Hello,

We build server trays for Open Rack V3 and need a dual-exit busbar power cable assembly. It takes 48 V from the rack's vertical busbar as the tray slides home, and leads it left and right to two headers on our power board. We need about 50,000 a year, at a middling price.

It carries 250 A, 125 A to each side, at up to 51 V, with at most 30 K rise in still air. Parts see -40 to 105 °C and about 40 matings. The poles must withstand 1000 V.

The bar is 6.00 ±0.20 mm thick, in an earthed cage 20.00 ±0.35 mm wide that opens to 22 at its entry. The return conductor starts 6.8 mm behind the cage's front, the 48 V one 8.3 mm. With the tray home, the cage's front stands 3.5 mm ahead of your mounting face. Earth must touch first, then return, then 48 V. Mating may take 80 N. The tray can arrive 3 mm off sideways and 2 mm in height; two M3 shoulder screws, 45 mm apart, allow that float. You have 40 mm behind the panel. It must not fit upside down; the cut-out's outline can still change.

Each header has two round pins, 5.7 mm thick, 19 long and 13.5 apart, in a keyed shroud with a catch on its end. There is room for 56 x 25 mm, 37 mm high above the seat; only a finger grip may reach further. Allow 130 mm of free cable a side. The connector must come off by hand without tools, with under 30 N, yet hold against 60 N. Cables must survive a 150 N tug and the grip 90 N. Touch points are blue in our trays.

We make connectors and harnesses ourselves, with the usual machining, moulding, casting, press, sheet, plating, joining and cable shops, and catalogue suppliers.

Regards,
Tray engineering

## Design

The assembly has two hard places. At the bar it must pass 250 A through contacts that mate blind with no more than 80 N. At the board it must hold 60 N and still come off with less than 30 N. I start with the bar.

**Fingers on the bar**

A forked clip straddles the bar, with one pole on each side of the slot. The simplest pole is one comb of six thick copper fingers. At 3 x 1.8 mm, 24 mm long and spread 0.57 mm by the bar, each would press with 3EIδ/L³, about 22 N. Twelve of them make 260 N, and sliding alone takes 52 N at a friction of 0.2, before any climb over the bar's nose. So I split the thickness into two combs, one behind the other: 1 mm outside and 0.8 mm inside, with the inner fingers shorter. Each finger now presses with about 4 N, and a pole touches at twelve points instead of six. The section is 6 x 3 x 1.8 = 32 mm².

The two rows climb the bar's nose one after the other. The worst moment is the second row: 48 N on a 35 degree slope takes about 50 N at a friction of 0.2. The first row's drag adds 10 N and the earth fingers' drag 4 N, so about 64 N in all.

The combs are spring-tempered C18150 copper, silver over nickel. As plain cantilevers they see about 180 and 260 MPa on a centred bar, and about 320 and 420 where it lies against the slot's wall, against a yield of 480. A stainless helper finger 0.4 mm thick backs each outer finger, because steel keeps its force when the copper is hot.

The rows touch 23.9 and 18.2 mm ahead of the mounting face. With the tray home, the 48 V conductor starts at 3.5 + 8.3 = 11.8 mm, so even the short row wipes 6.4 mm. The earth fingers crown at 21.8 mm. They meet the cage up to 4.7 mm before the return makes, and the return leads 48 V by 1.5 mm. The staggered bar gives that last step, so both poles can be the same parts, turned half round.

The clip's walls are 14 mm across their tips, which lets them enter a 20 mm cage from 3 mm off centre. The slot is 6.4 mm wide at its floor and guides the bar. A key under the nose stands 5 mm high, more than the 4 mm of total vertical float, and needs a notch in the cut-out.

**From fingers to wires in 40 mm of depth**

At 5 A/mm², 125 A needs 25 mm² a pole on each side. One wire of that size would do, but two of 6 AWG bend more easily on a short run: 62.5 A over 13.3 mm² is 4.7 A/mm². That makes eight wires, red for 48 V and black for return.

Each pole gets a flat T of bare copper, 3 mm thick. Both combs turn a flange, one over the other, onto its stem and are welded there; its 12 mm wide arms run left and right and take a pair of wires each. An arm carries 125 / 36 = 3.5 A/mm². The arms lie across the clip, so no wire has to bend behind it, and the depth behind the mounting face is 32.4 mm with screw heads.

A cover closes the back with two tapping screws. It clamps the T-pieces on posts, puts a barrier between the poles and reaches 14 mm over the heat-shrink sleeves. Thin beads on its ribs stand 0.15 mm into the combs and crush as it closes. They wedge each stack on its seat, since any play there would change the grip on the bar.

**Holding at 60 N, letting go below 30 N**

A connector that stands straight up from the board needs 19 mm of pin, some 6 mm of weld and about 20 mm to bend the wire: 45 mm, with 37 allowed. So the plug is right-angled. Two sockets stand over the pins, and L-shaped lugs, 10 x 2.5 mm (5 A/mm²), turn down beside them to the wires.

Friction alone cannot hold 60 N and release below 30, so there is a latch. It is a rocker on the plug's end, with a hook 1.5 mm deep raked 10 degrees, so that a pull draws it in. A blue lever along the plug's back carries a blue film loop. Lifting it pulls the rocker's head inward along a 45 degree ramp, and the hook swings out 2 mm, 0.5 mm clear. Then the ramp's foot meets the rocker, and the same pull draws the plug off.

The loop hangs at the latch end, 20.45 mm beside the sockets' middle, so it cocks the plug on its pins. With guides about 16 mm apart, the pull is drag / (1 - 2.56 x friction). That settles the contact bands. Each socket holds a ring of thirteen bowed phosphor bronze strips, 1 x 0.2 mm, pressing with about 9 N in all. Two sockets drag with 5.4 N at a friction of 0.3, and the pull is 23 N. A band twice as stiff would need 46 N. Bore, lip and band are wetted with contact lubricant.

The price is resistance. I estimate 170 micro-ohm a socket, still to be tested, which makes 125² x 0.00017 = 2.7 W each.

**Making and joining**

At 50,000 a year the rigid plastic pieces are moulded in PA6-GF30 V0. Clip housing and cover are drawn along the mating axis without slides; the plug housing needs one for the socket mouths and one for the pin holes. Combs, helpers, earth contacts and bands come from progressive dies, and the T-pieces are blanked. Sockets are turned and brazed into their lugs, plated with them, and their lips rolled over the bands. Wire, sleeves, M3 inserts, screws, rivets and coiled pins are bought.

Each pole's combs are welded to its T and its helper is riveted on; then its wires are welded and its sleeves are shrunk. Inserts and earth contacts go on the clip housing, both poles enter from behind, the cover follows, and the fingers' tips are wetted with contact lubricant. At the other end the wires are welded to the lugs, which lie in a retainer that snaps into the plug housing. The latch, over its spring, and the lever are pinned on, and the loop is threaded and welded last.

**Against the brief**

- 250 A, 125 A a side: wires, T-arms and lugs are at 5 A/mm² or less, the two rows of fingers at 250 / 32.4 = 7.7. The 30 K rise is not shown; the sockets are the likely hot spot. Two make 5.4 W in a plug whose walls, 47 cm², shed only about 1.5 W at 30 K in still air. Whether the wires and your board draw off the rest has to be worked out before release, and then tested; if they don't, the sockets need a lower resistance. Missed on a thin bar, or on one that lies against a wall of the slot: the far fingers then grip too weakly, as told below.
- 1000 V: the closest the poles come is 1.8 mm, in the plug, with a moulded wall between. To earth, the clip's wall between power fingers and earth contacts is 0.8 mm at its thinnest. To be tested on every harness.
- -40 to 105 °C and 40 matings: to be tested, above all how well the bronze bands keep their force.
- Contact order: met on a nominal bar, by up to 4.7 and by 1.5 mm. Missed on a 5.8 mm bar that lies against the slot's 48 V side: at the front row it reaches 5.8 - 3.43 = 2.37 mm past the middle, while the return's fingers rest at 2.43, so 48 V makes first. The new fingers told of below must reach further in than that.
- Mating below 80 N: 64 N by sum, about 75 N on a 6.2 mm bar, and 80 N on a nominal bar at a friction of 0.3. Both together make about 94 N, so the fingers on the bar are wetted with contact lubricant too, though it gathers dust. To be tested.
- 3 mm sideways: met, as the cage's entry is 22 mm wide. The 2 mm in height lies in the screws and the cut-out.
- Depth: met, 33.4 mm with the earth contact and its panel springs.
- One way up: met, once the cut-out has its notch.
- Plug room: met, 50.1 x 22.5 mm and 31.5 high from the heel up, 33.1 with the lever lifted.
- Free cable: met, about 150 mm on the shortest wire.
- Off by hand below 30 N: about 7 N starts it at a friction of 0.2, lubricated. The rest of the stroke is to be tested: once the pins have left the rear bores, the plug jams sooner unless the header's shroud guides it. Missed on dry, worn silver: the pull passes 30 N near 0.32 and jams near 0.39, unless the shroud guides the body or the pull leans outward, so that its line passes near the pins. The loop must therefore take hold of the lever halfway to the sockets' middle: the pull is then 2 x 9 x 0.39 / (1 - 1.28 x 0.39) = 14 N where it now jams, and 90 N bends the lever to about 75 MPa, where damp PA6-GF30 bears some 100. Any nearer the middle, the lever would push the rocker too weakly to free a loaded hook; that it still does so from halfway is to be tested. There the loop's eye would strike the housing's back and the loop itself the latch's head, so the lever's shape and the way the loop lies have to be worked out.
- 60 N on the latch, 150 N on the cables, 90 N on the grip: to be tested.
- No tools, blue touch points: met.
- Price: not costed.

Two weak spots remain. A nominal bar pressed against one wall of the slot leaves the far fingers at most about half their force, and a thin bar leaves less. At 250 A so weak a grip can overheat and start a fire, so the fingers must be softer and bent further in, to hold even a 5.8 mm bar firmly there; their thickness and spread have to be worked out, and thinner copper runs warmer. The model below still lacks these fingers and the moved loop, and it must not be released before both are in. And only the header's keyed shroud stops a reversed plug; bare pins would let it on.

design.py (build123d, millimetres) builds the pieces and their assembly, and ends with product, the parts list, where each made piece names the folder of its shop programs. Its other words: bodies: what moves as one, the first standing still; joins: how the copies of a body hold; joints: a tree, each at 0 in the pose drawn; flexible: thin and springy; stops: copies that meet at the end of a range; followers: pushed along until they touch; springs: their two ends; cables: drawn only; order: each copy with the way it comes from, and how far; show: about six seconds of the product at work; part_of: the larger machine; yearly: how many are made in a year; spec: the ratings, loads, sizes and flows of such a product; tools: tool points with their payload.

FILE: design.py
"""Dual-exit 48 V busbar cable assembly: an Open Rack V3 clip, eight 6 AWG wires and two right-angle board plugs."""
from math import acos, asin, atan2, cos, degrees, hypot, radians, sin, tan

from build123d import *


draft, play, slack = 0.6, 0.1, 0.3  # slack takes up the scatter of two pieces
slope = tan(radians(draft))
wire_d, wire_pitch, wire_lead = 6.5, 6.6, 15
strands_d, weld_l, weld_w, weld_t, fan_l = 4.6, 6.5, 11.6, 2.3, 2.5  # stripped end of a pair

# Clip: x across, y up, z toward the busbar from the ears' front face.
clip_h, clip_wall = 27, 2
nose_w, nose_l, tip_w, tip_l = 18.4, 30, 14, 2.8  # enters the Open Rack V3 cage, 20 wide and 22 at its lead-ins, from 3 off centre
slot_w, slot_floor, mouth_w, mouth_l = 6.4, 2, 11, 2.2  # gathers the pointed nose of the Open Rack V3 bar, 6 thick, and guides it
groove_w, groove_z = 4.2, 5
groove_floor = [(6.55, nose_l), (6.6, 26.8), (7.85, 21.3), (8.05, groove_z)]  # x and z
ears_w, ear_t, ear_r = 60, 8, 3
screw_x, seat_d, seat_l = 22.5, 6.5, 2  # Open Rack V3 screw mount: it floats 3 across and 2 up on the tray's two M3 shoulder screws
key_x, key_w, key_h, key_l = -4.6, 2, 5, 10  # polarity key under the nose, for a notch in the panel's cut-out; higher than the whole float
insert_d, insert_l, boss_d = 4, 6, 8.5
box_w, box_l, cover_w, cover_h, cover_end, seam = 28, 12, 27.8, 26.8, 30, 0.2
window_x, window_w, window_h, window_l = 15.2, 4.6, 5.4, 5.5
shroud_x, shroud_t = 26, 1
bolt_x, bolt_y, bolt_d, bolt_l, pilot_d = 10.6, 3.5, 2.9, 25, 2.4  # the cover's screws
post_x, post_w, pad_h = 9.5, 1.8, 0.6
base_t, pocket_x, pocket_h, seat_x = 2.5, 2, 23, 7.1  # a pole's stack lies on its seat
pocket_wall = [(seat_x + slope * base_t, -base_t), (seat_x - slope * 21, 21), (5.8, 26.3), (5.75, 27.3)]  # x and z
barrier_t, rib_t = 2, 1.6
bead_w, bead_lead, crush = 0.5, 0.6, 0.15  # the cover's crush beads, and how far the combs flatten their front ends

# Each pole has two copper combs, one behind the other, and touches the bar with twelve fingers: 32 mm2
fingers, finger_pitch, finger_gap, finger_root = 6, 3.8, 0.8, -0.5
comb_h = fingers * finger_pitch - finger_gap
inner_x, inner_t, comb_t, comb_r, comb_knee = 4.9, 0.8, 1, 1, 1.5
comb_x = inner_x + inner_t
flange_z, flange_x, relief, pole_gap = 4.2, -1.5, 1.2, 2.4
helper_t, helper_knee, helper_heel = 0.4, 5, 10
rivet_d, rivet_hole, rivet_spots = 2, 2.1, [(0, -5.5), (-7.5, -5.5)]
tail_t, tail_y, tail_w, tail_l, stem_x = 3, 8, 12, 58, 7
tail_end = cover_end - clip_wall - pad_h
tail_front, tail_mid = tail_end - tail_w, tail_end - tail_w / 2
flange_y = tail_y - comb_t - inner_t - comb_r
neck_y, comb_low, comb_step = flange_y - 0.5, tail_y - pole_gap, tail_front - pole_gap
sleeve_t, sleeve_start, sleeve_end = 0.5, 12, 47
sleeve_low, sleeve_top = tail_y - weld_t - sleeve_t - slack, tail_y + tail_t + sleeve_t + slack

ground_t, ground_r, ground_w, ground_pitch = 0.6, 1.2, 3.2, 8.7
foot_h, tab_x, tab_w, tab_r, lance_gap = 26, 17, 5, 1.8, 0.8
tongue_x, tongue_y, tongue_w, tongue_l = 16.6, 7.6, 3.6, 11.3
root_x, root_y = nose_w / 2 + ground_t + ground_r, ground_pitch + ground_w / 2
tab_y = clip_h / 2 - ground_t - tab_r - 0.4
foot_outline = [(root_x, 0), (ears_w / 2, 0), (ears_w / 2, foot_h / 2), (tab_x + tab_w / 2 + lance_gap, foot_h / 2),
                (tab_x + tab_w / 2 + lance_gap, tab_y), (tab_x - tab_w / 2, tab_y), (root_x, root_y)]

# Plug: x from the cable end, y across, z from the mating face.
plug_l, plug_w, plug_h, plug_wall, face_t = 41, 22.5, 22.6, 1.5, 0.9
heel_l, heel_h, notch_l, notch_w = 17, 3, 8.5, 11
snap_x, snap_l, snap_w = 2.8, 3, 4.4
socket_xs, hole_d = (34.4, 20.9), 6.8  # 48 V and return, for header pins of 5.7 x 19
socket_d, socket_z, socket_l, spigot_d, braze_gap = 9.6, 1.45, 16.5, 7.8, 0.05
bore_d, recess_d, lip_d, lip_t, lip_lead = 5.8, 6.7, 8.6, 0.8, 0.3  # lip and bore guide the pin at both ends of the band
lip_bore = 6.1  # rolled onto a sizing mandrel; it clears the pin by 0.2 a side
band_t, band_l, band_ring, band_r, band_strips, band_turn, bow_w = 0.2, 14.5, 1.5, 0.8, 13, 27.5, 1  # soft, because the loop pulls beside the pins
recess_end = lip_t + band_l + 2 * play
band_core = recess_d / 2 - band_r - band_t
band_flat, band_face = 2 * band_core * sin(radians(band_turn / 2)), band_core * cos(radians(band_turn / 2)) + band_r
lug_t, lug_r, lug_y, lug_w, lug_h, lug_x = 2.5, 2, 6.6, 10, 14.3, 9.3
lug_z = socket_z + socket_l
lug_low, wire_z = lug_z - lug_r - lug_h, lug_z - lug_r - weld_w / 2
plate_t, plate_pitch, web_t, arm_t, arm_w, arm_barb, wire_squeeze = 1.6, 3.6, 1.6, 1.3, 12.8, 0.7, 0.5
pin_d, pin_l, pin_wall, pin_run = 2, 10, 0.25, 2.4  # coiled spring pin ISO 8751, up to 2.28 where it is free
latch_x, latch_z, latch_t, latch_w, latch_tip, knuckle_r = 43.5, 13.7, 2.4, 6, 0.5, 2.2
head_w, head_z, head_top, gate_z, bar_z, bar_relief = 13.5, 16.5, 28.5, 21.5, 26.5, 0.5
hook, hook_z, hook_rake = 1.5, 3.3, 10
spring_d, spring_wire, spring_z, spring_l, spring_seat, cup_d, cup_h = 4, 0.5, 18.4, 4.6, 0.6, 6, 0.8
spring_x = plug_l - spring_seat
lever_x, lever_z, lever_t, lever_w, lever_low, heel_lift = 6, 25, 1.3, 9.4, 22.7, 0.7
knob_x, knob_l, knob_top, knuckle_w, blade_top = 3, 11, 28.2, 4.4, 24.6
fork_top, eye_x, eye_d, foot_x, hollow_w = 27, 48.1, 2.8, 38, 7
eye_z, lever_top, ramp_x = lever_low + eye_d / 2, lever_low + lever_t, latch_x + latch_t - bar_z
loop_w, loop_t, loop_lap, loop_open, loop_close, loop_r = 6.5, 0.3, 5, 25, 9, 23
loop_eye = eye_d / 2 + play
loop_start = Vector(loop_lap, -loop_eye - loop_t / 2).rotate(Axis.Z, -loop_open)

# Bent sections: flat lengths, with (degrees, inside radius) for the bends between them.
inner_runs = [tail_end + comb_knee, (8, 2), 16.3, (-43, 1), 1.6]
comb_runs = [tail_end + comb_knee, (1.9, 2), 17.9, (33, 1), 3.3, (-70, 1), 2.1]  # the same gap; its tips lie 0.5 behind the throat
helper_runs = [helper_heel + helper_knee, (2.4, 2), 11.4]
ground_runs = [ears_w / 2 - root_x, (-90, ground_r), 14, (-10, 2), 5.3, (35, 2), 4.4]  # 21.6 over both crowns: 3 N a finger
tongue_runs = [1, (2.3, 2), 10.2]  # stands 0.4 proud
tab_runs = [0.4, (-90, tab_r), ear_t - 2 * tab_r, (-90, tab_r), 1]
band_runs = [band_flat, *[(band_turn, band_r), band_flat] * (band_strips - 1)]
bow_runs = [0.3, (3.9, 1), 6.2, (-8.1, 1), 6.2]  # grips a pin of 5.7 by 0.19 a side, with 0.7 N a strip; the pin can stray 0.13 there
lug_runs = [lug_h, (90, lug_r), lug_y - lug_r + lug_w / 2]


def flange_runs(face):
    """The flanges of a pole's two combs bend about one centre."""
    centre = inner_x - comb_r
    return [1, (90, face - centre), centre - flange_x]


def loop_runs():
    """Outer lap, eye, side, finger end, side, and the inner lap, which is welded to the outer."""
    opens, closes = radians(loop_open), radians(loop_close)
    half = (loop_eye + loop_t / 2) * cos(opens) + loop_lap * sin(opens) + (loop_r + loop_t / 2) * (cos(closes) - cos(opens)) - sin(closes)
    end_r = (half - (loop_t + 0.02) / 2 / cos(opens)) / cos(closes) - loop_t / 2
    side = (-loop_open - loop_close, loop_r)
    return [loop_lap, (2 * loop_open - 180, loop_eye), loop_lap, side, 1, (2 * loop_close - 180, end_r), 1, side, loop_lap - 1.5]


def strip(start, heading, runs, thick):
    """The section of a bent strip whose middle line leaves start at heading."""
    with BuildSketch() as section:
        with BuildLine():
            flat = PolarLine(start, runs[0], heading)
            for (angle, radius), length in zip(runs[1::2], runs[2::2]):
                bend = JernArc(flat @ 1, flat % 1, radius + thick / 2, angle)
                flat = Line(bend @ 1, bend @ 1 + (bend % 1) * length)
        trace(line_width=thick)
    return section.sketch


def span(u0, u1, v0, v1, r=0, mode=Mode.ADD):
    """Sketches a rectangle between limits, with corners of radius r."""
    with Locations(((u0 + u1) / 2, (v0 + v1) / 2)):
        return RectangleRounded(u1 - u0, v1 - v0, r, mode=mode) if r else Rectangle(u1 - u0, v1 - v0, mode=mode)


def channel(floor, open_x, width, r):
    """A hollow along z between open_x and the points (x, z) of its floor; its sides draw in from the first."""
    with BuildPart() as hollow:
        for x, z in floor:
            lean = slope * abs(z - floor[0][1])
            with BuildSketch(Plane.XY.offset(z)):
                span(*sorted((x, open_x + lean)), lean - width / 2, width / 2 - lean, r)
        loft(ruled=True)
    return hollow.part


bolt_spots = [(bolt_x, bolt_y), (-bolt_x, -bolt_y)]


def make_clip_housing():
    groove, pocket = channel(groove_floor, nose_w, groove_w, 0.4), channel(pocket_wall, pocket_x, pocket_h, 0.4)
    with BuildPart() as housing:
        with BuildSketch():
            RectangleRounded(ears_w, clip_h, ear_r)
        extrude(amount=-ear_t, taper=draft)
        with BuildSketch():
            RectangleRounded(box_w, clip_h, 0.5)
        extrude(amount=-box_l, taper=draft)
        with BuildSketch():
            RectangleRounded(nose_w, clip_h, 1)
        extrude(amount=nose_l, taper=draft)
        with BuildSketch(Plane.XY.offset(-tab_r)):
            span(key_x - key_w / 2, key_x + key_w / 2, -clip_h / 2 - key_h, 1 - clip_h / 2, 0.5)
        extrude(amount=tab_r + key_l, taper=draft)
        # Slot for the bar, with a mouth that takes up the float
        with BuildSketch(Plane.XZ) as slot:
            throat = nose_l - mouth_l
            Polygon((0, slot_floor), (slot_w / 2, slot_floor), (slot_w / 2 + slope * (throat - slot_floor), throat), (mouth_w / 2, nose_l), (0, nose_l), align=None)
            mirror(about=Plane.YZ)
            fillet(slot.vertices().group_by(Axis.Y)[0], 0.8)
        extrude(amount=clip_h, both=True, mode=Mode.SUBTRACT)
        # Lead-ins for the cage
        with BuildSketch(Plane.XZ):
            Polygon((tip_w / 2, nose_l), (nose_w / 2, nose_l - tip_l), (nose_w / 2, nose_l), align=None)
            mirror(about=Plane.YZ)
        extrude(amount=clip_h, both=True, mode=Mode.SUBTRACT)
        # Grooves for the ground fingers
        with PolarLocations(0, 2), GridLocations(0, ground_pitch, 1, 3):
            add(groove, mode=Mode.SUBTRACT)
        # Room for the poles; the pockets' walls stop the fingers before they are overbent
        with BuildSketch(Plane.XY.offset(-box_l)):
            RectangleRounded(box_w - 2 * clip_wall, pocket_h + slack, 0.5)
        extrude(amount=box_l - base_t, taper=draft, mode=Mode.SUBTRACT)
        with PolarLocations(0, 2):
            add(pocket, mode=Mode.SUBTRACT)
        # Bosses for the cover's screws, and ribs that back the combs
        with BuildSketch(Plane.XY.offset(-base_t)), Locations(*bolt_spots):
            Circle(bolt_d + play)
        extrude(amount=base_t - box_l, taper=draft)
        with BuildSketch(Plane.XY.offset(-base_t)), GridLocations(0, 2 * bolt_y, 1, 2):
            span(pocket_wall[0][0], box_w / 2 - 1, -rib_t / 2, rib_t / 2, 0.4)
            mirror(about=Plane.YZ)
        extrude(amount=base_t - box_l, taper=draft)
        with BuildSketch(Plane.XY.offset(-box_l)), Locations(*bolt_spots):
            Circle(pilot_d / 2)
        extrude(amount=box_l - base_t, taper=draft, mode=Mode.SUBTRACT)
        # Posts on which the tails are clamped, and tongues that close the cover's slots in front of the sleeves
        with BuildSketch(Plane.XY.offset(-base_t)), GridLocations(2 * post_x, 2 * tail_y + tail_t + 0.8, 2, 2):
            RectangleRounded(post_w, tail_t + 0.8, 0.3)
        extrude(amount=base_t - tail_front, taper=draft)
        with BuildSketch(Plane.XY.offset(-box_l)), GridLocations(box_w - clip_wall - play, 2 * tail_y + tail_t, 2, 2):
            RectangleRounded(clip_wall - 3 * play, tail_t + 2 * sleeve_t, 0.3)
        extrude(amount=box_l - tail_front + sleeve_t + play, taper=draft)
        # Windows and screw seats in the ears
        with BuildSketch(), GridLocations(2 * window_x, 0, 2, 1):
            RectangleRounded(window_w, window_h + 2 * play, 0.2)
        extrude(amount=-window_l, taper=draft, mode=Mode.SUBTRACT)
        with GridLocations(2 * screw_x, 0, 2, 1):
            CounterBoreHole(insert_d / 2, seat_d / 2, seat_l, ear_t)
        # Ears cored from behind
        with BuildSketch(Plane.XY.offset(-ear_t)):
            RectangleRounded(ears_w - 2 * clip_wall, clip_h - 2 * clip_wall - 1, 1)
            Rectangle(box_w + 1, clip_h, mode=Mode.SUBTRACT)
            SlotCenterToCenter(2 * screw_x, boss_d, mode=Mode.SUBTRACT)
        extrude(amount=ear_t - clip_wall, taper=draft, mode=Mode.SUBTRACT)
        # Seats for the ground contacts' tabs
        with BuildSketch(Plane.YZ.offset(tab_x), Plane.YZ.offset(-tab_x)):
            with Locations((0, -ear_t / 2)):
                Rectangle(clip_h + 1, ear_t)
                RectangleRounded(clip_h - 2 * ground_t, ear_t, tab_r, mode=Mode.SUBTRACT)
        extrude(amount=tab_w / 2 + slack, both=True, mode=Mode.SUBTRACT)
    return housing.part


cover_rim, cover_floor, shroud_z, rib_tip = -box_l - seam, clip_wall - cover_end, 1 - tail_front, -base_t - 1


def shroud_outline():
    with BuildSketch(Plane.XY.offset(shroud_z)) as outline:
        span(-shroud_x, shroud_x, sleeve_low - shroud_t, sleeve_top + shroud_t, 0.4)
        mirror(about=Plane.XZ)
    return outline.sketch


def make_clip_cover():
    with BuildPart() as cover:
        with BuildSketch(Plane.XY.offset(cover_rim)):
            RectangleRounded(cover_w, cover_h, 0.8)
        extrude(amount=-cover_end - cover_rim, taper=draft)
        # Shrouds that reach 14 over the ends of the sleeves
        extrude(shroud_outline(), cover_floor - shroud_t - shroud_z, taper=draft)
        with BuildSketch(Plane.XY.offset(shroud_z)):
            span(cover_w / 2 + play, shroud_x + 1, sleeve_low, sleeve_top)
            mirror(about=Plane.XZ)
            mirror(about=Plane.YZ)
        extrude(amount=cover_floor - shroud_z, taper=draft, mode=Mode.SUBTRACT)
        # Hollow, with a slot for each sleeved end of each tail
        with BuildSketch(Plane.XY.offset(cover_rim)):
            span(post_x - post_w / 2 - slack, box_w / 2 + 1, tail_y - sleeve_t - slack, sleeve_top + 0.02)
            mirror(about=Plane.XZ)
            mirror(about=Plane.YZ)
            Rectangle(cover_w - 2 * clip_wall, 2 * (tail_y + tail_t) + 5 * play)
        extrude(amount=cover_floor - cover_rim, taper=draft, mode=Mode.SUBTRACT)
        # Pads that clamp the tails, and columns for the screws
        with BuildSketch(Plane.XY.offset(cover_floor)), GridLocations(2 * post_x, 2 * tail_y + tail_t, 2, 2):
            RectangleRounded(post_w, tail_t - 2 * slack, 0.3)
        extrude(amount=pad_h)
        with BuildSketch(Plane.XY.offset(cover_floor)), Locations(*bolt_spots):
            Circle(bolt_d)
        extrude(amount=cover_rim - cover_floor, taper=draft)
        with BuildSketch(Plane.XY.offset(cover_rim)), Locations(*bolt_spots):
            Circle(bolt_d / 2 + slack)
        extrude(amount=-cover_end, taper=draft, mode=Mode.SUBTRACT)
        # Barrier between the poles, and ribs that stand just clear of the combs
        with BuildSketch(Plane.XY.offset(cover_floor)):
            RectangleRounded(barrier_t, 2 * (flange_y + comb_r - play), 0.4)
        extrude(amount=-cover_floor - base_t - slack, taper=draft)
        with BuildSketch(Plane.XY.offset(cover_floor)), GridLocations(0, 2 * bolt_y, 1, 2):
            SlotOverall(2 * (inner_x - play - slope * cover_floor), rib_t)
        extrude(amount=rib_tip - cover_floor, taper=draft)
        # Crush beads on the ribs wedge the combs against the housing; without draft, they bite where the housing backs the combs
        with BuildSketch(Plane.XY.offset(rib_tip - bead_lead)) as beads, GridLocations(0, 2 * bolt_y, 1, 2):
            SlotOverall(2 * (inner_x + crush - slope * (rib_tip - bead_lead)), bead_w)
        extrude(amount=cover_floor - rib_tip + bead_lead)
        extrude(beads.sketch, bead_lead, taper=15)
    return cover.part


def comb_slots():
    """The gaps between the fingers and the rivet holes, the same in both combs and the helper spring."""
    with BuildSketch() as slots:
        with Locations((0, finger_root + nose_l / 2)), GridLocations(finger_pitch, 0, fingers - 1, 1):
            SlotOverall(nose_l, finger_gap, rotation=90)
        with Locations(*rivet_spots):
            Circle(rivet_hole / 2)
    return slots.sketch


def make_comb(face, runs, thick):
    with BuildPart() as comb:
        with BuildSketch(Plane.XZ):
            add(strip((face + thick / 2, -tail_end), 90, runs, thick))
        extrude(amount=comb_h / 2, both=True)
        # Fingers, a step round the other pole's tail, and room for the flange
        with BuildSketch(Plane.YZ):
            add(comb_slots())
            span(-comb_h, -comb_low, -2 * cover_end, -comb_step, pole_gap)
            span(flange_y, comb_h, -cover_end, -flange_z)
            span(neck_y, comb_h, -flange_z, relief - flange_z, 0.5)
        extrude(amount=box_w, mode=Mode.SUBTRACT)
        # Flange that is welded to the tail
        with BuildSketch(Plane.XY.offset(-tail_end)):
            add(strip((face + thick / 2, flange_y - 1), 90, flange_runs(face), thick))
        extrude(amount=tail_end - flange_z)
    return comb.part


def make_power_contact():
    return make_comb(comb_x, comb_runs, comb_t)


def make_inner_contact():
    return make_comb(inner_x, inner_runs, inner_t)


def make_helper_spring():
    with BuildPart() as spring:
        with BuildSketch(Plane.XZ):
            add(strip((comb_x + comb_t + helper_t / 2, -helper_heel), 90, helper_runs, helper_t))
        extrude(amount=comb_h / 2, both=True)
        with BuildSketch(Plane.YZ):
            add(comb_slots())
            span(neck_y, comb_h, -cover_end, relief - flange_z, 1)
        extrude(amount=box_w, mode=Mode.SUBTRACT)
    return spring.part


def make_tail():
    with BuildPart() as tail:
        with BuildSketch(Plane.XZ.offset(-tail_y)) as outline:
            span(-tail_l / 2, tail_l / 2, -tail_end, -tail_front)
            span(flange_x, stem_x, -tail_end, -flange_z)
            fillet(outline.vertices(), tail_t / 2)
        extrude(amount=-tail_t)
    return tail.part


def make_ground_contact(tabs=tab_runs):
    with BuildPart() as contact:
        with BuildSketch(Plane.XZ):
            add(strip((ears_w / 2, ground_t / 2), 180, ground_runs, ground_t))
        extrude(amount=root_y, both=True)
        with BuildSketch(Plane.YZ):
            with Locations((0, groove_z + nose_l / 2)), GridLocations(ground_pitch, 0, 2, 1):
                RectangleRounded(ground_pitch - ground_w, nose_l, 1.5)
        extrude(amount=box_w, mode=Mode.SUBTRACT)
        with BuildSketch() as foot:
            Polygon(*foot_outline, align=None)
            mirror(about=Plane.XZ)
            fillet(foot.vertices().group_by(Axis.X)[-1], ear_r - 0.5)
        extrude(amount=ground_t)
        with BuildSketch() as cuts:
            with Locations((tongue_x, 0)), GridLocations(0, 2 * tongue_y, 1, 2):
                Rectangle(tongue_l + lance_gap, tongue_w + 2 * lance_gap, align=(Align.MIN, Align.CENTER))
            fillet(cuts.vertices().group_by(Axis.X)[-1], 1.5 + lance_gap)
            with Locations((screw_x, 0)):
                Circle(seat_d / 2)
            with Locations((window_x, 0)):
                RectangleRounded(window_w, window_h, 0.5)
        extrude(amount=ground_t, mode=Mode.SUBTRACT)
        # Tongues that press on the tray's panel
        with BuildSketch(Plane.XZ.offset(tongue_y), Plane.XZ.offset(-tongue_y)):
            add(strip((tongue_x, ground_t / 2), 0, tongue_runs, ground_t))
        tongues = extrude(amount=tongue_w / 2, both=True)
        fillet([e for e in tongues.edges() if e.center().X > tongue_x + tongue_l - 0.5 and e.length < 1], 1.5)
        # Tabs that are folded round the ear
        with BuildSketch(Plane.YZ.offset(tab_x)):
            add(strip((tab_y, ground_t / 2), 0, tabs, ground_t))
            mirror(about=Plane.YZ)
        extrude(amount=tab_w / 2, both=True)
    return contact.part


def make_wire_end():
    """The strands of two wires, pressed flat by the resistance welder; the wires' axes lie in the face of the pad."""
    with BuildPart() as end:
        with BuildSketch(Plane.YZ):
            span(-weld_t, 0, -weld_w / 2, weld_w / 2)
        extrude(amount=-weld_l)
        for side in (-1, 1):
            with BuildSketch(Plane.YZ):
                with Locations((-weld_t / 2, side * wire_pitch / 2)):
                    RectangleRounded(weld_t, weld_w - wire_pitch, 0.3)
            with BuildSketch(Plane.YZ.offset(fan_l)):
                with Locations((0, side * wire_pitch / 2)):
                    RectangleRounded(strands_d, strands_d, strands_d / 2 - 0.2)
            loft()
    return end.part

def make_sleeve():
    """Shrunk over one end of a tail and its two wires; the origin lies between the wires, at the tail's end."""
    start, pair = sleeve_start - tail_l / 2, wire_pitch + wire_d
    over_tail, over_weld, over_wires = (0, tail_t, tail_w), (-weld_t, tail_t, tail_w), (-wire_d / 2, wire_d / 2, pair)
    rows = [(start, *over_tail, 1), (-weld_l - 3, *over_tail, 1), (-weld_l - 0.5, *over_weld, 1), (shroud_x - tail_l / 2, *over_weld, 1),
            (-0.5, *over_wires, 1.5), (4, *over_wires, wire_d / 2 + 0.4), (sleeve_end - tail_l / 2, *over_wires, wire_d / 2 + 0.4)]
    with BuildPart() as sleeve:
        for x, low, high, wide, r in rows:
            with BuildSketch(Plane.YZ.offset(x)):
                span(low - sleeve_t, high + sleeve_t, -wide / 2 - sleeve_t, wide / 2 + sleeve_t, r)
        loft(ruled=True)
        with BuildSketch(Plane.YZ):
            span(0, tail_t, -tail_w / 2, tail_w / 2)
        extrude(amount=start, mode=Mode.SUBTRACT)
        with BuildSketch(Plane.YZ):
            span(-weld_t, 0, -weld_w / 2, weld_w / 2)
        extrude(amount=-weld_l, mode=Mode.SUBTRACT)
        with BuildSketch(Plane.YZ):
            SlotCenterToCenter(wire_pitch, wire_d, rotation=90)
        extrude(amount=sleeve_end, mode=Mode.SUBTRACT)
    return sleeve.part


room_w, room_top, room_low = plug_w / 2 - plug_wall, plug_h - plug_wall, plug_wall - heel_h

def make_plug_housing():
    with BuildPart() as housing:
        # Heel with its keying notch, then the body
        with BuildSketch(Plane.YZ):
            span(-plug_w / 2, plug_w / 2, -heel_h, plug_h, 0.8)
        extrude(amount=heel_l, taper=draft)
        with BuildSketch(Plane.YZ.offset(heel_l)):
            RectangleRounded(notch_w, 4 * heel_h, 0.5)
        extrude(amount=-notch_l, taper=draft, mode=Mode.SUBTRACT)
        with BuildSketch(Plane.YZ):
            span(-plug_w / 2, plug_w / 2, 0, plug_h, 0.8)
        extrude(amount=plug_l, taper=draft)
        # Room for the retainer, and the heel cored
        with BuildSketch(Plane.YZ):
            span(-room_w, room_w, face_t, room_top, 0.5)
        extrude(amount=plug_l - plug_wall, taper=draft, mode=Mode.SUBTRACT)
        with BuildSketch(Plane.YZ):
            span(snap_w / 2 + plug_wall, room_w, room_low, plug_h / 2, 0.5)
            mirror(about=Plane.YZ)
        extrude(amount=heel_l - notch_l - plug_wall, taper=draft, mode=Mode.SUBTRACT)
        with BuildSketch(Plane.YZ):
            span(notch_w / 2 + plug_wall, room_w, room_low, plug_h / 2, 0.5)
            mirror(about=Plane.YZ)
        extrude(amount=heel_l - plug_wall, taper=draft, mode=Mode.SUBTRACT)
        # Socket mouths and snap window
        with Locations(-Plane.XY), Locations(*[(x, 0, -slope * x) for x in socket_xs]):
            CounterSinkHole(hole_d / 2, hole_d / 2 + 0.5, socket_z + 1, 90)
        with BuildSketch(Plane.XY.offset(socket_z)):
            span(snap_x, snap_x + snap_l, -snap_w / 2, snap_w / 2, 0.3)
        extrude(amount=-socket_z - heel_h, taper=-draft, mode=Mode.SUBTRACT)
        # Knuckle for the lever, ears for the latch, seat and peg for the spring
        with BuildSketch(Plane.YZ):
            span(-knuckle_w / 2, knuckle_w / 2, room_top + 0.5, lever_z + knuckle_r - 0.2, 0.3)
        extrude(amount=lever_x + knuckle_r, taper=draft)
        with BuildSketch(Plane.YZ.offset(plug_l)):
            span(latch_w / 2 + 2 * play, pin_l / 2, latch_z - knuckle_r, latch_z + knuckle_r)
            mirror(about=Plane.YZ)
        extrude(amount=latch_x + knuckle_r - plug_l, taper=draft)
        fillet(housing.edges().group_by(Axis.X)[-1].sort_by(SortBy.LENGTH)[:4], knuckle_r - 0.4)
        with BuildSketch(Plane.YZ.offset(spring_x)), Locations((0, spring_z)):
            Circle(spring_d / 2 + 0.2)
        extrude(amount=spring_seat, mode=Mode.SUBTRACT)
        with BuildSketch(Plane.YZ.offset(spring_x)), Locations((0, spring_z)):
            Circle(spring_d / 2 - spring_wire - play)
        extrude(amount=2, taper=5)
        with BuildSketch(Plane.XZ):
            with Locations((lever_x, lever_z), (latch_x, latch_z)):
                Circle(pin_d / 2)
        extrude(amount=plug_w, both=True, mode=Mode.SUBTRACT)
    return housing.part


cradle = lug_w / 2 + play


def make_retainer():
    side, top = lug_y - play, lug_z + lug_t
    front, rear = socket_xs
    with BuildPart() as retainer:
        with BuildSketch(Plane.XZ):
            span(rear - cradle - web_t, front + cradle - 0.4, socket_z, top, 0.3)
        extrude(amount=side, both=True, taper=draft)
        # A cradle for each socket, open to its own side; the rear one is rounded, to leave room for the welds
        for x, way in ((front, 1), (rear, -1)):
            with BuildSketch(Plane.XZ.offset(way * cradle)):
                span(x - cradle, x + cradle, 0, plug_h)
            extrude(amount=-way * plug_w, taper=-draft, mode=Mode.SUBTRACT)
        fillet(retainer.edges().filter_by(Axis.Z, tolerance=1).sort_by_distance((rear - cradle, cradle, wire_z))[0], cradle - slack)
        for way in (1, -1):
            with BuildSketch(Plane.XZ.offset(way * (lug_y - weld_t - 2 * play))):
                span(0, lug_x + weld_l + 2 * play, wire_z - weld_w / 2 - slack, plug_h)
            extrude(amount=way * plug_w, taper=-draft, mode=Mode.SUBTRACT)
        # Web between the wires, and two plates that press their insulation against the housing's walls
        with BuildSketch(Plane.XZ):
            span(1, rear - cradle - 1, socket_z + arm_t + 1, top)
        extrude(amount=web_t / 2, both=True)
        with BuildSketch(Plane.XZ):
            span(0, plate_t, face_t + play, room_top - 2 * play, 0.3)
            span(plate_pitch, plate_pitch + plate_t, wire_z - wire_pitch / 2 - 1.5, room_top - 2 * play, 0.3)
        extrude(amount=room_w - 2 * play, both=True, taper=draft)
        with BuildSketch(Plane.YZ):
            with Locations((0, wire_z)), GridLocations(2 * (lug_y - wire_d / 2 + wire_squeeze) + plug_w, 0, 2, 1):
                RectangleRounded(plug_w, wire_pitch + wire_d - wire_squeeze, (wire_d - wire_squeeze) / 2)
        extrude(amount=plate_pitch + plate_t, mode=Mode.SUBTRACT)
        # A wide snap arm, close to its barb, takes the pull of the wires
        heel, toe, low, under = snap_x + slack, snap_x + snap_l - slack, face_t - arm_barb, face_t + 2 * play
        with BuildSketch(Plane.XZ):
            span(heel, rear - cradle - 0.3, under, under + arm_t)
        extrude(amount=arm_w / 2, both=True, taper=draft)
        with BuildSketch(Plane.XZ):
            Polygon((heel, low), (heel + 0.5, low), (toe, under), (toe, under + 0.5), (heel, under + 0.5), align=None)
        extrude(amount=snap_w / 2 - slack, both=True)
    return retainer.part


def make_lug(socket_x, side):
    with BuildPart() as lug:
        with BuildSketch(Plane.YZ.offset(socket_x)):
            add(strip((side * (lug_y + lug_t / 2), lug_low), 90, [lug_runs[0], (side * 90, lug_r), lug_runs[2]], lug_t))
        extrude(amount=lug_w / 2, both=True)
        with BuildSketch(Plane.XZ.offset(-side * lug_y)):
            span(lug_x, socket_x, lug_low, lug_low + lug_h, lug_t / 2)
        extrude(amount=-side * lug_t)
        fillet(lug.edges().filter_by(Axis.Z).group_by(Axis.Y)[0 if side > 0 else -1], lug_w / 2 - play)
        with Locations((socket_x, 0, lug_z + lug_t)):
            Hole(spigot_d / 2 + braze_gap, lug_t)
    return lug.part


def make_long_lug():
    return make_lug(socket_xs[0], 1)


def make_short_lug():
    return make_lug(socket_xs[1], -1)


def make_socket(proud=0):
    """A tube whose spigot is brazed into the lug. Its lip is rolled in over the crown band; before that it stands straight and proud."""
    mouth = [(recess_d / 2, -proud)] if proud else [(recess_d / 2, lip_t), (lip_bore / 2, lip_t), (lip_bore / 2, lip_lead), (lip_bore / 2 + lip_lead, 0)]
    with BuildPart() as socket:
        with BuildSketch(Plane.XZ):
            Polygon(*mouth, (lip_d / 2, -proud), (lip_d / 2, lip_t), (socket_d / 2, lip_t), (socket_d / 2, socket_l), (spigot_d / 2, socket_l),
                    (spigot_d / 2, socket_l + lug_t), (bore_d / 2, socket_l + lug_t), (bore_d / 2, recess_end), (recess_d / 2, recess_end), align=None)
        revolve(axis=Axis.Z)
    return socket.part


def make_crown_band():
    """A split ring with strips that bow inward and come back to rest on the socket's wall."""
    first = -band_turn * (band_strips - 1) / 2
    with BuildPart() as band:
        with BuildSketch():
            add(strip(Vector(band_face + band_t / 2, -band_flat / 2).rotate(Axis.Z, first), 90 + first, band_runs, band_t))
        extrude(amount=band_ring)
        with BuildSketch(*[Plane.XZ.rotated((0, 0, first + n * band_turn)) for n in range(band_strips)]):
            add(strip((band_face + band_t / 2, band_ring), 90, bow_runs, band_t))
        extrude(amount=bow_w / 2, both=True)
    return band.part


def make_latch():
    with BuildPart() as latch:
        with BuildSketch(Plane.YZ.offset(latch_x)):
            span(-latch_w / 2, latch_w / 2, latch_tip, head_top, 1)
            span(-head_w / 2, head_w / 2, head_z, head_top, 1.5)
            span(-lever_w / 2 - slack, lever_w / 2 + slack, gate_z, bar_z, mode=Mode.SUBTRACT)
        extrude(amount=latch_t)
        # The bar is relieved, so that only its outer edge rides on the lever
        with BuildSketch(Plane.XZ):
            Polygon((latch_x, bar_z), (latch_x + latch_t, bar_z), (latch_x, bar_z + bar_relief), align=None)
        extrude(amount=lever_w / 2 + slack, both=True, mode=Mode.SUBTRACT)
        # Hub, and a hook with a lead-in of 30 degrees; its face is raked, so that a pull draws it in
        with BuildSketch(Plane.XZ):
            with Locations((latch_x, latch_z)):
                Circle(knuckle_r)
        extrude(amount=latch_w / 2, both=True)
        with BuildSketch(Plane.XZ):
            Polygon((latch_x, hook_z), (latch_x - hook, hook_z + hook * tan(radians(hook_rake))), (latch_x - hook, latch_tip + hook / tan(radians(30))),
                    (latch_x, latch_tip), align=None)
        extrude(amount=latch_w / 2 - 1, both=True)
        with BuildSketch(Plane.XZ):
            with Locations((latch_x, latch_z)):
                Circle(pin_run / 2)
        extrude(amount=latch_w, both=True, mode=Mode.SUBTRACT)
        # Cup for the spring; its rim stops the head if that is pressed
        with Locations(Pos(latch_x - cup_h, 0, spring_z) * Rot(0, -90, 0)):
            Cylinder(cup_d / 2, cup_h, align=(Align.CENTER, Align.CENTER, Align.MAX))
            Hole(spring_d / 2 + 0.2, spring_x + spring_l + cup_h - latch_x)
    return latch.part


def make_release_lever():
    nose, eye_gap = eye_x + eye_d / 2 + 0.6, eye_x - loop_eye - 3 * loop_t
    with BuildPart() as lever:
        with BuildSketch(Plane.XY.offset(lever_low)):
            span(knob_x, knob_x + knob_l, -pin_l / 2, pin_l / 2, 1)
            span(lever_x, nose, -lever_w / 2, lever_w / 2, 0.5)
        extrude(amount=knob_top - lever_low, taper=draft)
        # Side view: a heel that clears the housing, a 45 degree ramp under the latch's bar, blade and knob
        with BuildSketch(Plane.XZ):
            Polygon((knob_x, lever_low + heel_lift), (lever_x, lever_low), (nose, lever_low), (nose, eye_z + 1), (eye_x, fork_top), (ramp_x + fork_top, fork_top),
                    (ramp_x + lever_top, lever_top), (knob_x + knob_l, blade_top), (knob_x + knob_l, lever_z + 0.6), (lever_x + knuckle_r + 1, knob_top),
                    (knob_x + 1, knob_top), (knob_x, knob_top - 0.7), align=None)
        extrude(amount=plug_w, both=True, mode=Mode.INTERSECT)
        # Eye for the loop, a foot that stiffens the blade, seat for the knuckle, and the knob cored
        with BuildSketch(Plane.XY.offset(lever_low)):
            span(eye_gap, nose + 1, -loop_w / 2 - play, loop_w / 2 + play)
        extrude(amount=knob_top - lever_low, taper=-draft, mode=Mode.SUBTRACT)
        with BuildSketch(Plane.XZ):
            with Locations((eye_x, eye_z)):
                Circle(eye_d / 2)
        extrude(amount=loop_w / 2 + 0.5, both=True)
        with BuildSketch(Plane.XZ):
            sole = plug_h - slope * foot_x
            Polygon((knob_x + knob_l, lever_low), (foot_x, sole), (eye_gap, sole), (eye_gap, lever_low), align=None)
        extrude(amount=lever_w / 2, both=True)
        with BuildSketch(Plane.XY.offset(lever_low)):
            span(0, lever_x + knuckle_r + 0.5, -knuckle_w / 2 - 0.2, knuckle_w / 2 + 0.2, 0.3)
        extrude(amount=lever_z + knuckle_r - lever_low, taper=draft, mode=Mode.SUBTRACT)
        with BuildSketch(Plane.XY.offset(lever_low)):
            span(lever_x + knuckle_r, knob_x + knob_l - lever_t, -hollow_w / 2, hollow_w / 2, 0.5)
        extrude(amount=lever_z - lever_low, taper=draft, mode=Mode.SUBTRACT)
        with BuildSketch(Plane.XZ):
            with Locations((lever_x, lever_z)):
                Circle(pin_run / 2)
        extrude(amount=plug_w, both=True, mode=Mode.SUBTRACT)
    return lever.part


def make_pull_loop():
    with BuildPart() as loop:
        with BuildSketch(Plane.XZ):
            add(strip(loop_start, 180 - loop_open, loop_runs(), loop_t))
        extrude(amount=loop_w / 2, both=True)
    return loop.part


def make_latch_spring():
    with BuildPart() as spring:
        with BuildSketch():
            Circle(spring_d / 2)
            Circle(spring_d / 2 - spring_wire, mode=Mode.SUBTRACT)
        extrude(amount=spring_l)
    return spring.part


def make_pin():
    with BuildPart() as pin:
        Cylinder(pin_d / 2, pin_l, align=(Align.CENTER, Align.CENTER, Align.MIN))
        chamfer(pin.edges().filter_by(GeomType.CIRCLE), pin_wall / 2)
        Hole(pin_d / 2 - pin_wall)
    return pin.part


def make_insert():
    with BuildPart() as insert:
        with BuildSketch():
            Circle(insert_d / 2)
            Circle(1.5, mode=Mode.SUBTRACT)  # M3
        extrude(amount=-insert_l)
    return insert.part


def make_cover_screw():
    with BuildPart() as screw:
        with BuildSketch(Plane.XZ):
            Polygon((0, -bolt_l), (0.3, -bolt_l), (bolt_d / 2, 2.3 - bolt_l), (bolt_d / 2, 0), (2.75, 0), (2.75, 1.4), (1.8, 2.4), (0, 2.4), align=None)
        revolve(axis=Axis.Z)
    return screw.part


def make_rivet():
    grip = inner_t + comb_t + helper_t
    with BuildPart() as rivet:
        with BuildSketch(Plane.XZ):
            with BuildLine():
                head, high = 0.875 * rivet_d, 0.6 * rivet_d
                Polyline((head, 0), (rivet_d / 2, 0), (rivet_d / 2, -grip), (head, -grip))
                TangentArc((0, high), (head, 0), tangent=(1, 0))
                TangentArc((0, -grip - high), (head, -grip), tangent=(1, 0))
                Line((0, high), (0, -grip - high))
            make_face()
        revolve(axis=Axis.Z)
    return rivet.part


clip = Pos(0, 0, clip_h / 2 + key_h) * Rot(90, 0, 0)
poles = [clip, clip * Rot(0, 0, 180)]  # 48 V above, return below
combs = [p * Rot(0, -draft, 0) for p in poles]  # they lie flat on the drafted ribs
exits = [p * Pos(0, tail_y, -tail_mid) * Rot(0, turn, 0) * Pos(tail_l / 2, 0, 0) for p in poles for turn in (0, 180)]
plugs = [Pos(91.5, -127, 11.1) * Rot(0, 0, -120) * Rot(0, -5.5, 0) * Rot(63, 0, 0),
         Pos(-64.5, -117, 22.5) * Rot(0, 0, -62.5) * Rot(0, 3.5, 0) * Rot(-118, 0, 0)]
droops, loop_swing = (-4, 11), 65
entries = [p * Pos(lug_x, side * lug_y, wire_z) * Rot(roll, 180, 0) for p in plugs for side, roll in ((1, 0), (-1, 180))]

if __name__ == "__main__":
    contact, inner, helper, tail = make_power_contact(), make_inner_contact(), make_helper_spring(), make_tail()
    ground, rivet, insert, screw = make_ground_contact(), make_rivet(), make_insert(), make_cover_screw()
    wire_end, sleeve, housing, retainer, long_lug, short_lug = make_wire_end(), make_sleeve(), make_plug_housing(), make_retainer(), make_long_lug(), make_short_lug()
    socket, band, latch, spring, lever, loop, pin = make_socket(), make_crown_band(), make_latch(), make_latch_spring(), make_release_lever(), make_pull_loop(), make_pin()
    assembly = Compound(children=[
        clip * make_clip_housing(),  # Clip housing-1
        clip * make_clip_cover(),  # Clip cover-1
        *[clip * Pos(x, y, -cover_end) * Rot(180, 0, 0) * screw for x, y in bolt_spots],  # Cover screw
        *[p * contact for p in combs],  # Power contact
        *[p * inner for p in combs],  # Inner contact
        *[p * helper for p in combs],  # Helper spring
        *[p * Pos(inner_x, y, z) * Rot(0, -90, 0) * rivet for p in combs for y, z in rivet_spots],  # Rivet
        *[p * tail for p in poles],  # Tail
        *[p * ground for p in poles],  # Ground contact
        *[p * Pos(screw_x, 0, -seat_l) * insert for p in poles],  # Insert
        *[p * wire_end for p in exits + entries],  # Wire end
        *[p * sleeve for p in exits],  # Sleeve
        *[p * housing for p in plugs],  # Plug housing
        *[p * retainer for p in plugs],  # Retainer
        *[p * long_lug for p in plugs],  # Long lug
        *[p * short_lug for p in plugs],  # Short lug
        *[p * Pos(x, 0, socket_z) * socket for p in plugs for x in socket_xs],  # Socket
        *[p * Pos(x, 0, socket_z + lip_t + play) * band for p in plugs for x in socket_xs],  # Crown band
        *[p * latch for p in plugs],  # Latch
        *[p * Pos(spring_x, 0, spring_z) * Rot(0, 90, 0) * spring for p in plugs],  # Latch spring
        *[p * lever for p in plugs],  # Release lever
        *[p * Pos(x, pin_l / 2, z) * Rot(90, 0, 0) * pin for p in plugs for x, z in ((lever_x, lever_z), (latch_x, latch_z))],  # Pin
        *[p * Pos(eye_x, 0, eye_z) * Rot(0, droop, 0) * loop for p, droop in zip(plugs, droops)],  # Pull loop
    ])


def at(place, x, y, z):
    return tuple((place * Pos(x, y, z)).position)


def way(place, x, y, z):
    return tuple((place * Pos(x, y, z)).position - place.position)


def put(*copies, place=clip, side=(0, 0, 1), travel=30):
    return {"put": list(copies), "from": way(place, *side), "travel": travel}


def made(material, finish, **more):
    return {"material": material, "finish": finish, **more}


# The lever lifts until the foot of its ramp meets the latch's bar, with the hook 0.5 clear; pressed by itself, the latch goes on to its cup.
ramp_foot, pivots = Vector(ramp_x + lever_top - lever_x, lever_top - lever_z), Vector(latch_x - lever_x, latch_z - lever_z)
spread = acos((ramp_foot.length ** 2 + pivots.length ** 2 - hypot(latch_t, bar_z - latch_z) ** 2) / (2 * ramp_foot.length * pivots.length))
lever_swing = degrees(spread) - ramp_foot.get_angle(pivots)
cup_top = spring_z + cup_d / 2 - latch_z
latch_swing = degrees(asin((latch_x - plug_l) / hypot(cup_h, cup_top)) - atan2(cup_h, cup_top))

# Each wire: its exit at the clip and its entry at a plug, with its side of each pair, and the control points of its lay.
lays = [
    (0, -1, 0, -1, [(97, 15, 14), (129, -30, 32), (116, -85, 26)]),
    (0, 1, 0, 1, [(90, 6, 28), (115, -22, 14), (120, -91, 16)]),
    (3, -1, 1, 1, [(98, -11, -7), (123, -35, 36), (98, -69, -15)]),
    (3, 1, 1, -1, [(135, 1, -3), (124, -117, -6), (113, -75, 25)]),
    (1, 1, 2, 1, [(-104, 16, 18), (-107, -26, 11), (-80, -74, 24)]),
    (1, -1, 2, -1, [(-102, 10, -12), (-140, -56, 28), (-83, -74, -2)]),
    (2, -1, 3, -1, [(-94, 19, 5), (-94, -38, 5), (-76, -70, 17)]),
    (2, 1, 3, 1, [(-87, 11, -14), (-87, -34, 17), (-69, -77, 7)]),
]


def wire(start, first, end, last, lay):
    """A 6 AWG silicone wire from a tail to a lug: red on the 48 V pole, black on the return."""
    out, into = exits[start] * Pos(fan_l, 0, first * wire_pitch / 2), entries[end] * Pos(fan_l, 0, last * wire_pitch / 2)
    leaves, enters = sleeve_end - tail_l / 2 - fan_l, lug_x - fan_l
    curve = Bezier(at(out, leaves, 0, 0), at(out, leaves + wire_lead, 0, 0), *lay, at(into, enters + wire_lead, 0, 0), at(into, enters, 0, 0))
    free = [(tuple(curve @ (n / 12)), tuple(curve % (n / 12))) for n in range(13)]
    through = [(at(out, 0, 0, 0), way(out, 1, 0, 0)), *free, (at(into, 0, 0, 0), way(into, -1, 0, 0))]
    return {"d": wire_d, "finish": "#d8261a rubber" if start < 2 else "black rubber", "through": [["frame", *step] for step in through]}


black_nylon = "PA6-GF30 V0", "black plastic"
pieces = {
    "Clip housing": made(*black_nylon),
    "Clip cover": made(*black_nylon),
    "Power contact": made("copper", "silver"),
    "Inner contact": made("copper", "silver"),
    "Helper spring": made("stainless spring steel 301", "stainless steel", flexible=True),
    "Tail": made("copper", "copper"),
    "Ground contact": made("phosphor bronze", "nickel", set=True),
    "Plug housing": made(*black_nylon),
    "Retainer": made(*black_nylon),
    "Long lug": made("copper", "silver"),
    "Short lug": made("copper", "silver"),
    "Socket": made("copper", "silver", set=True),
    "Crown band": made("phosphor bronze", "silver", flexible=True),
    "Latch": made(*black_nylon),
    "Latch spring": made("stainless steel 304", "stainless steel"),
    "Release lever": made("PA6-GF30 V0", "#4a8fd6 plastic"),
    "Pull loop": made("PET", "#4a8fd6 plastic", flexible=True),
}
for name, piece in pieces.items():
    piece["folder"] = name.lower().replace(" ", "_")

bodies, joins, joints, followers, stops, springs = {"frame": ["Clip housing-1"]}, [], [], [], [], []

# The clip. Combs and tail are welded ultrasonically, the wires' tinned strands by resistance; the cover's screws clamp both tails on their posts.
# Inserts are heat-set by their knurl and sleeves shrunk on ("press"); ground tabs are folded round the ear ("stake")
# Last, the fingers' tips are wetted with a contact lubricant, which keeps the mating force down
order = [{"put": ["Clip housing-1"]}, put("Insert-1", "Insert-2"), put("Ground contact-1", "Ground contact-2", travel=45)]
for n, (pole, comb) in enumerate(zip(poles, combs), 1):
    contact, inner, tail, ends = f"Power contact-{n}", f"Inner contact-{n}", f"Tail-{n}", (2 * n - 1, 2 * n)
    joins += [[tail, contact, "weld"], [inner, contact, "weld"], [f"Insert-{n}", "Clip housing-1", "press"], [f"Ground contact-{n}", "Clip housing-1", "stake"]]
    joins += [[f"Wire end-{k}", tail, "weld"] for k in ends] + [[f"Sleeve-{k}", tail, "press"] for k in ends]
    steps = [{"put": [contact]}, put(inner, place=comb, side=(-1, 0, 0)), put(tail, place=pole, side=(0, 1, 0)), put(f"Helper spring-{n}", place=comb, side=(1, 0, 0)),
             put(*[f"Rivet-{k}" for k in ends], place=comb, side=(-1, 0, 0)), put(*[f"Wire end-{k}" for k in ends], place=pole, side=(0, -1, 0)),
             {"put": [f"Sleeve-{k}" for k in ends], "in_place": "threaded"}]
    order += [{"group": f"pole {n}", "steps": steps}]
order += [put("@pole 1", "@pole 2", side=(0, 0, -1), travel=60), put("Clip cover-1", side=(0, 0, -1), travel=40), put("Cover screw-1", "Cover screw-2", side=(0, 0, -1))]

# The plugs. They hang on their wires, which are welded at both ends before a core goes into its housing
# A socket is silver-brazed into its lug by induction ("solder"), and its lip rolled over the crown band ("stake")
# Bore, lip and band are then wetted with a contact lubricant, so that the pins do not seize when the loop cocks the plug
for n, (plug, droop) in enumerate(zip(plugs, droops), 1):
    housing, retainer, latch, lever, loop, spring = (f"{name}-{n}" for name in ("Plug housing", "Retainer", "Latch", "Release lever", "Pull loop", "Latch spring"))
    across, pins = way(plug, 0, -1, 0), [f"Pin-{2 * n - 1}", f"Pin-{2 * n}"]
    bodies |= {f"lever {n}": [lever], f"latch {n}": [latch], f"loop {n}": [loop]}
    joints += [
        {"name": f"release {n}", "type": "hinge", "on": "frame", "moves": f"lever {n}", "at": at(plug, lever_x, 0, lever_z), "axis": across, "range": [0, lever_swing]},
        {"name": f"latch {n}", "type": "hinge", "on": "frame", "moves": f"latch {n}", "at": at(plug, latch_x, 0, latch_z), "axis": across, "range": [0, latch_swing]},
        {"name": f"loop {n}", "type": "hinge", "on": f"lever {n}", "moves": f"loop {n}", "at": at(plug, eye_x, 0, eye_z), "axis": across, "range": [droop - loop_swing, droop + loop_swing],
         "flexes": loop, "lifted": True},
    ]
    followers += [{"joint": f"latch {n}", "between": [latch, lever], "toward": -1}]
    stops += [{"joint": f"release {n}", "at": 0, "between": [lever, housing]}, {"joint": f"release {n}", "at": lever_swing, "between": [lever, latch]},
              {"joint": f"latch {n}", "at": latch_swing, "between": [latch, housing]}]
    springs += [{"copy": spring, "from": ["frame", at(plug, spring_x, 0, spring_z)], "to": [f"latch {n}", at(plug, spring_x + spring_l, 0, spring_z)]}]
    joins += [[retainer, housing, "snap"]] + [[pin, housing, "press"] for pin in pins]
    core = [{"put": [retainer]}]
    for k, lug, side in ((2 * n - 1, f"Long lug-{n}", 1), (2 * n, f"Short lug-{n}", -1)):
        joins += [[f"Socket-{k}", lug, "solder"], [f"Socket-{k}", f"Crown band-{k}", "stake"], [f"Wire end-{k + 4}", lug, "weld"]]
        steps = [{"put": [lug]}, put(f"Socket-{k}", place=plug, side=(0, 0, -1)), put(f"Wire end-{k + 4}", place=plug, side=(0, -side, 0)), put(f"Crown band-{k}", place=plug, side=(0, 0, -1))]
        core += [{"group": f"terminal {k}", "steps": steps}, put(f"@terminal {k}", place=plug, side=(0, side, 0))]
    release = [{"put": [lever]}, {"put": [latch], "path": [way(plug, 0, 0, 0.75), way(plug, 15, 0, 0)]}]
    order += [{"group": f"plug {n}", "steps": [
        {"put": [housing]}, {"group": f"core {n}", "steps": core}, put(f"@core {n}", place=plug, side=(-1, 0, 0), travel=45), put(spring, place=plug, side=(1, 0, 0)),
        {"group": f"catch {n}", "steps": release}, put(f"@catch {n}", place=plug, side=(1, 0, 0), travel=50), put(*pins, place=plug, side=(0, 1, 0)),
        {"put": [loop], "in_place": "threaded"}]}, put(f"@plug {n}", side=(0, 1, 0), travel=50)]

product = {
    "name": "Dual-exit 48 V busbar cable assembly",
    "yearly": 50000,
    "part_of": "Open Rack V3 server tray",
    "pieces": {
        **pieces,
        "Rivet": {"bought": "RIVET 2x2.2", "material": "copper", "finish": "copper"},
        "Insert": {"bought": "INSERT M3x6"},
        "Cover screw": {"bought": "TAPPING 2.9x25"},
        "Pin": {"bought": "coiled spring pin ISO 8751 2 x 10, light duty", "material": "spring steel", "finish": "blackened steel", "grams": 0.1, "flexible": True},
        # A wire end is the same wire as its two cables, and a sleeve is cross-linked polyolefin for 125 C
        "Wire end": {"bought": "6 AWG stranded wire, 300 V 150 C: the stripped ends of a pair", "material": "copper", "finish": "copper", "grams": 2.5},
        "Sleeve": {"bought": "heat-shrink tube 19 mm, 3:1, polyolefin, 35 long", "material": "TPE", "finish": "black rubber", "grams": 1},
    },
    "bodies": bodies,
    "joins": joins,
    "joints": joints,
    "stops": stops,
    "followers": followers,
    "springs": springs,
    "cables": [wire(*lay) for lay in lays],
    "order": order,
    "show": [
        {"move": {"loop 1": 60, "loop 2": 60}, "seconds": 1.5},
        *[{"move": {"release 1": lift, "release 2": lift}, "seconds": 1} for lift in (lever_swing, 0, lever_swing)],
        {"move": {"release 1": 0, "release 2": 0, "loop 1": 0, "loop 2": 0}, "seconds": 1.5},
    ],
    "spec": {
        "volts": 51,
        # The two combs of a pole share its 250 A, and so do the arms of its tail.
        "amps": {"Power contact-1": 130, "Inner contact-1": 120, "Tail-1": 125, "Long lug-1": 125, "Short lug-1": 125, "Socket-1": 125, "Crown band-1": 125},
        "live": {"Power contact-1": 51},
        "mates": [["Clip housing-1", "Open Rack V3 48 V busbar"]],
        # A plug is freed and drawn off by its loop; the clip leaves the bar with its tray.
        "swap": {"pull": way(plugs[0], 0, 0, 1), "grip": "Pull loop-1", "release": "release 1", "tools": False},
        # Mating force; proof loads of 6 seconds on contacts, wires, hook and loop; the most that a release may take.
        "loads": [{"on": "Clip housing-1", "newtons": 80, "way": way(clip, 0, 0, -1)}, {"on": "Tail-1", "newtons": 150, "way": way(clip, 0, 0, -1)},
                  {"on": "Retainer-1", "newtons": 150, "way": way(plugs[0], -1, 0, 0), "at": at(plugs[0], socket_xs[1] - cradle, 0, wire_z)},
                  {"on": "Latch-1", "newtons": 60, "way": way(plugs[0], 0, 0, -1), "at": at(plugs[0], latch_x - hook / 2, 0, hook_z)},
                  {"on": "Release lever-1", "newtons": 90, "way": way(plugs[0], 0, 0, 1), "at": at(plugs[0], eye_x, 0, eye_z)}, {"joint": "release 1", "newtons": 30}],
    },
}
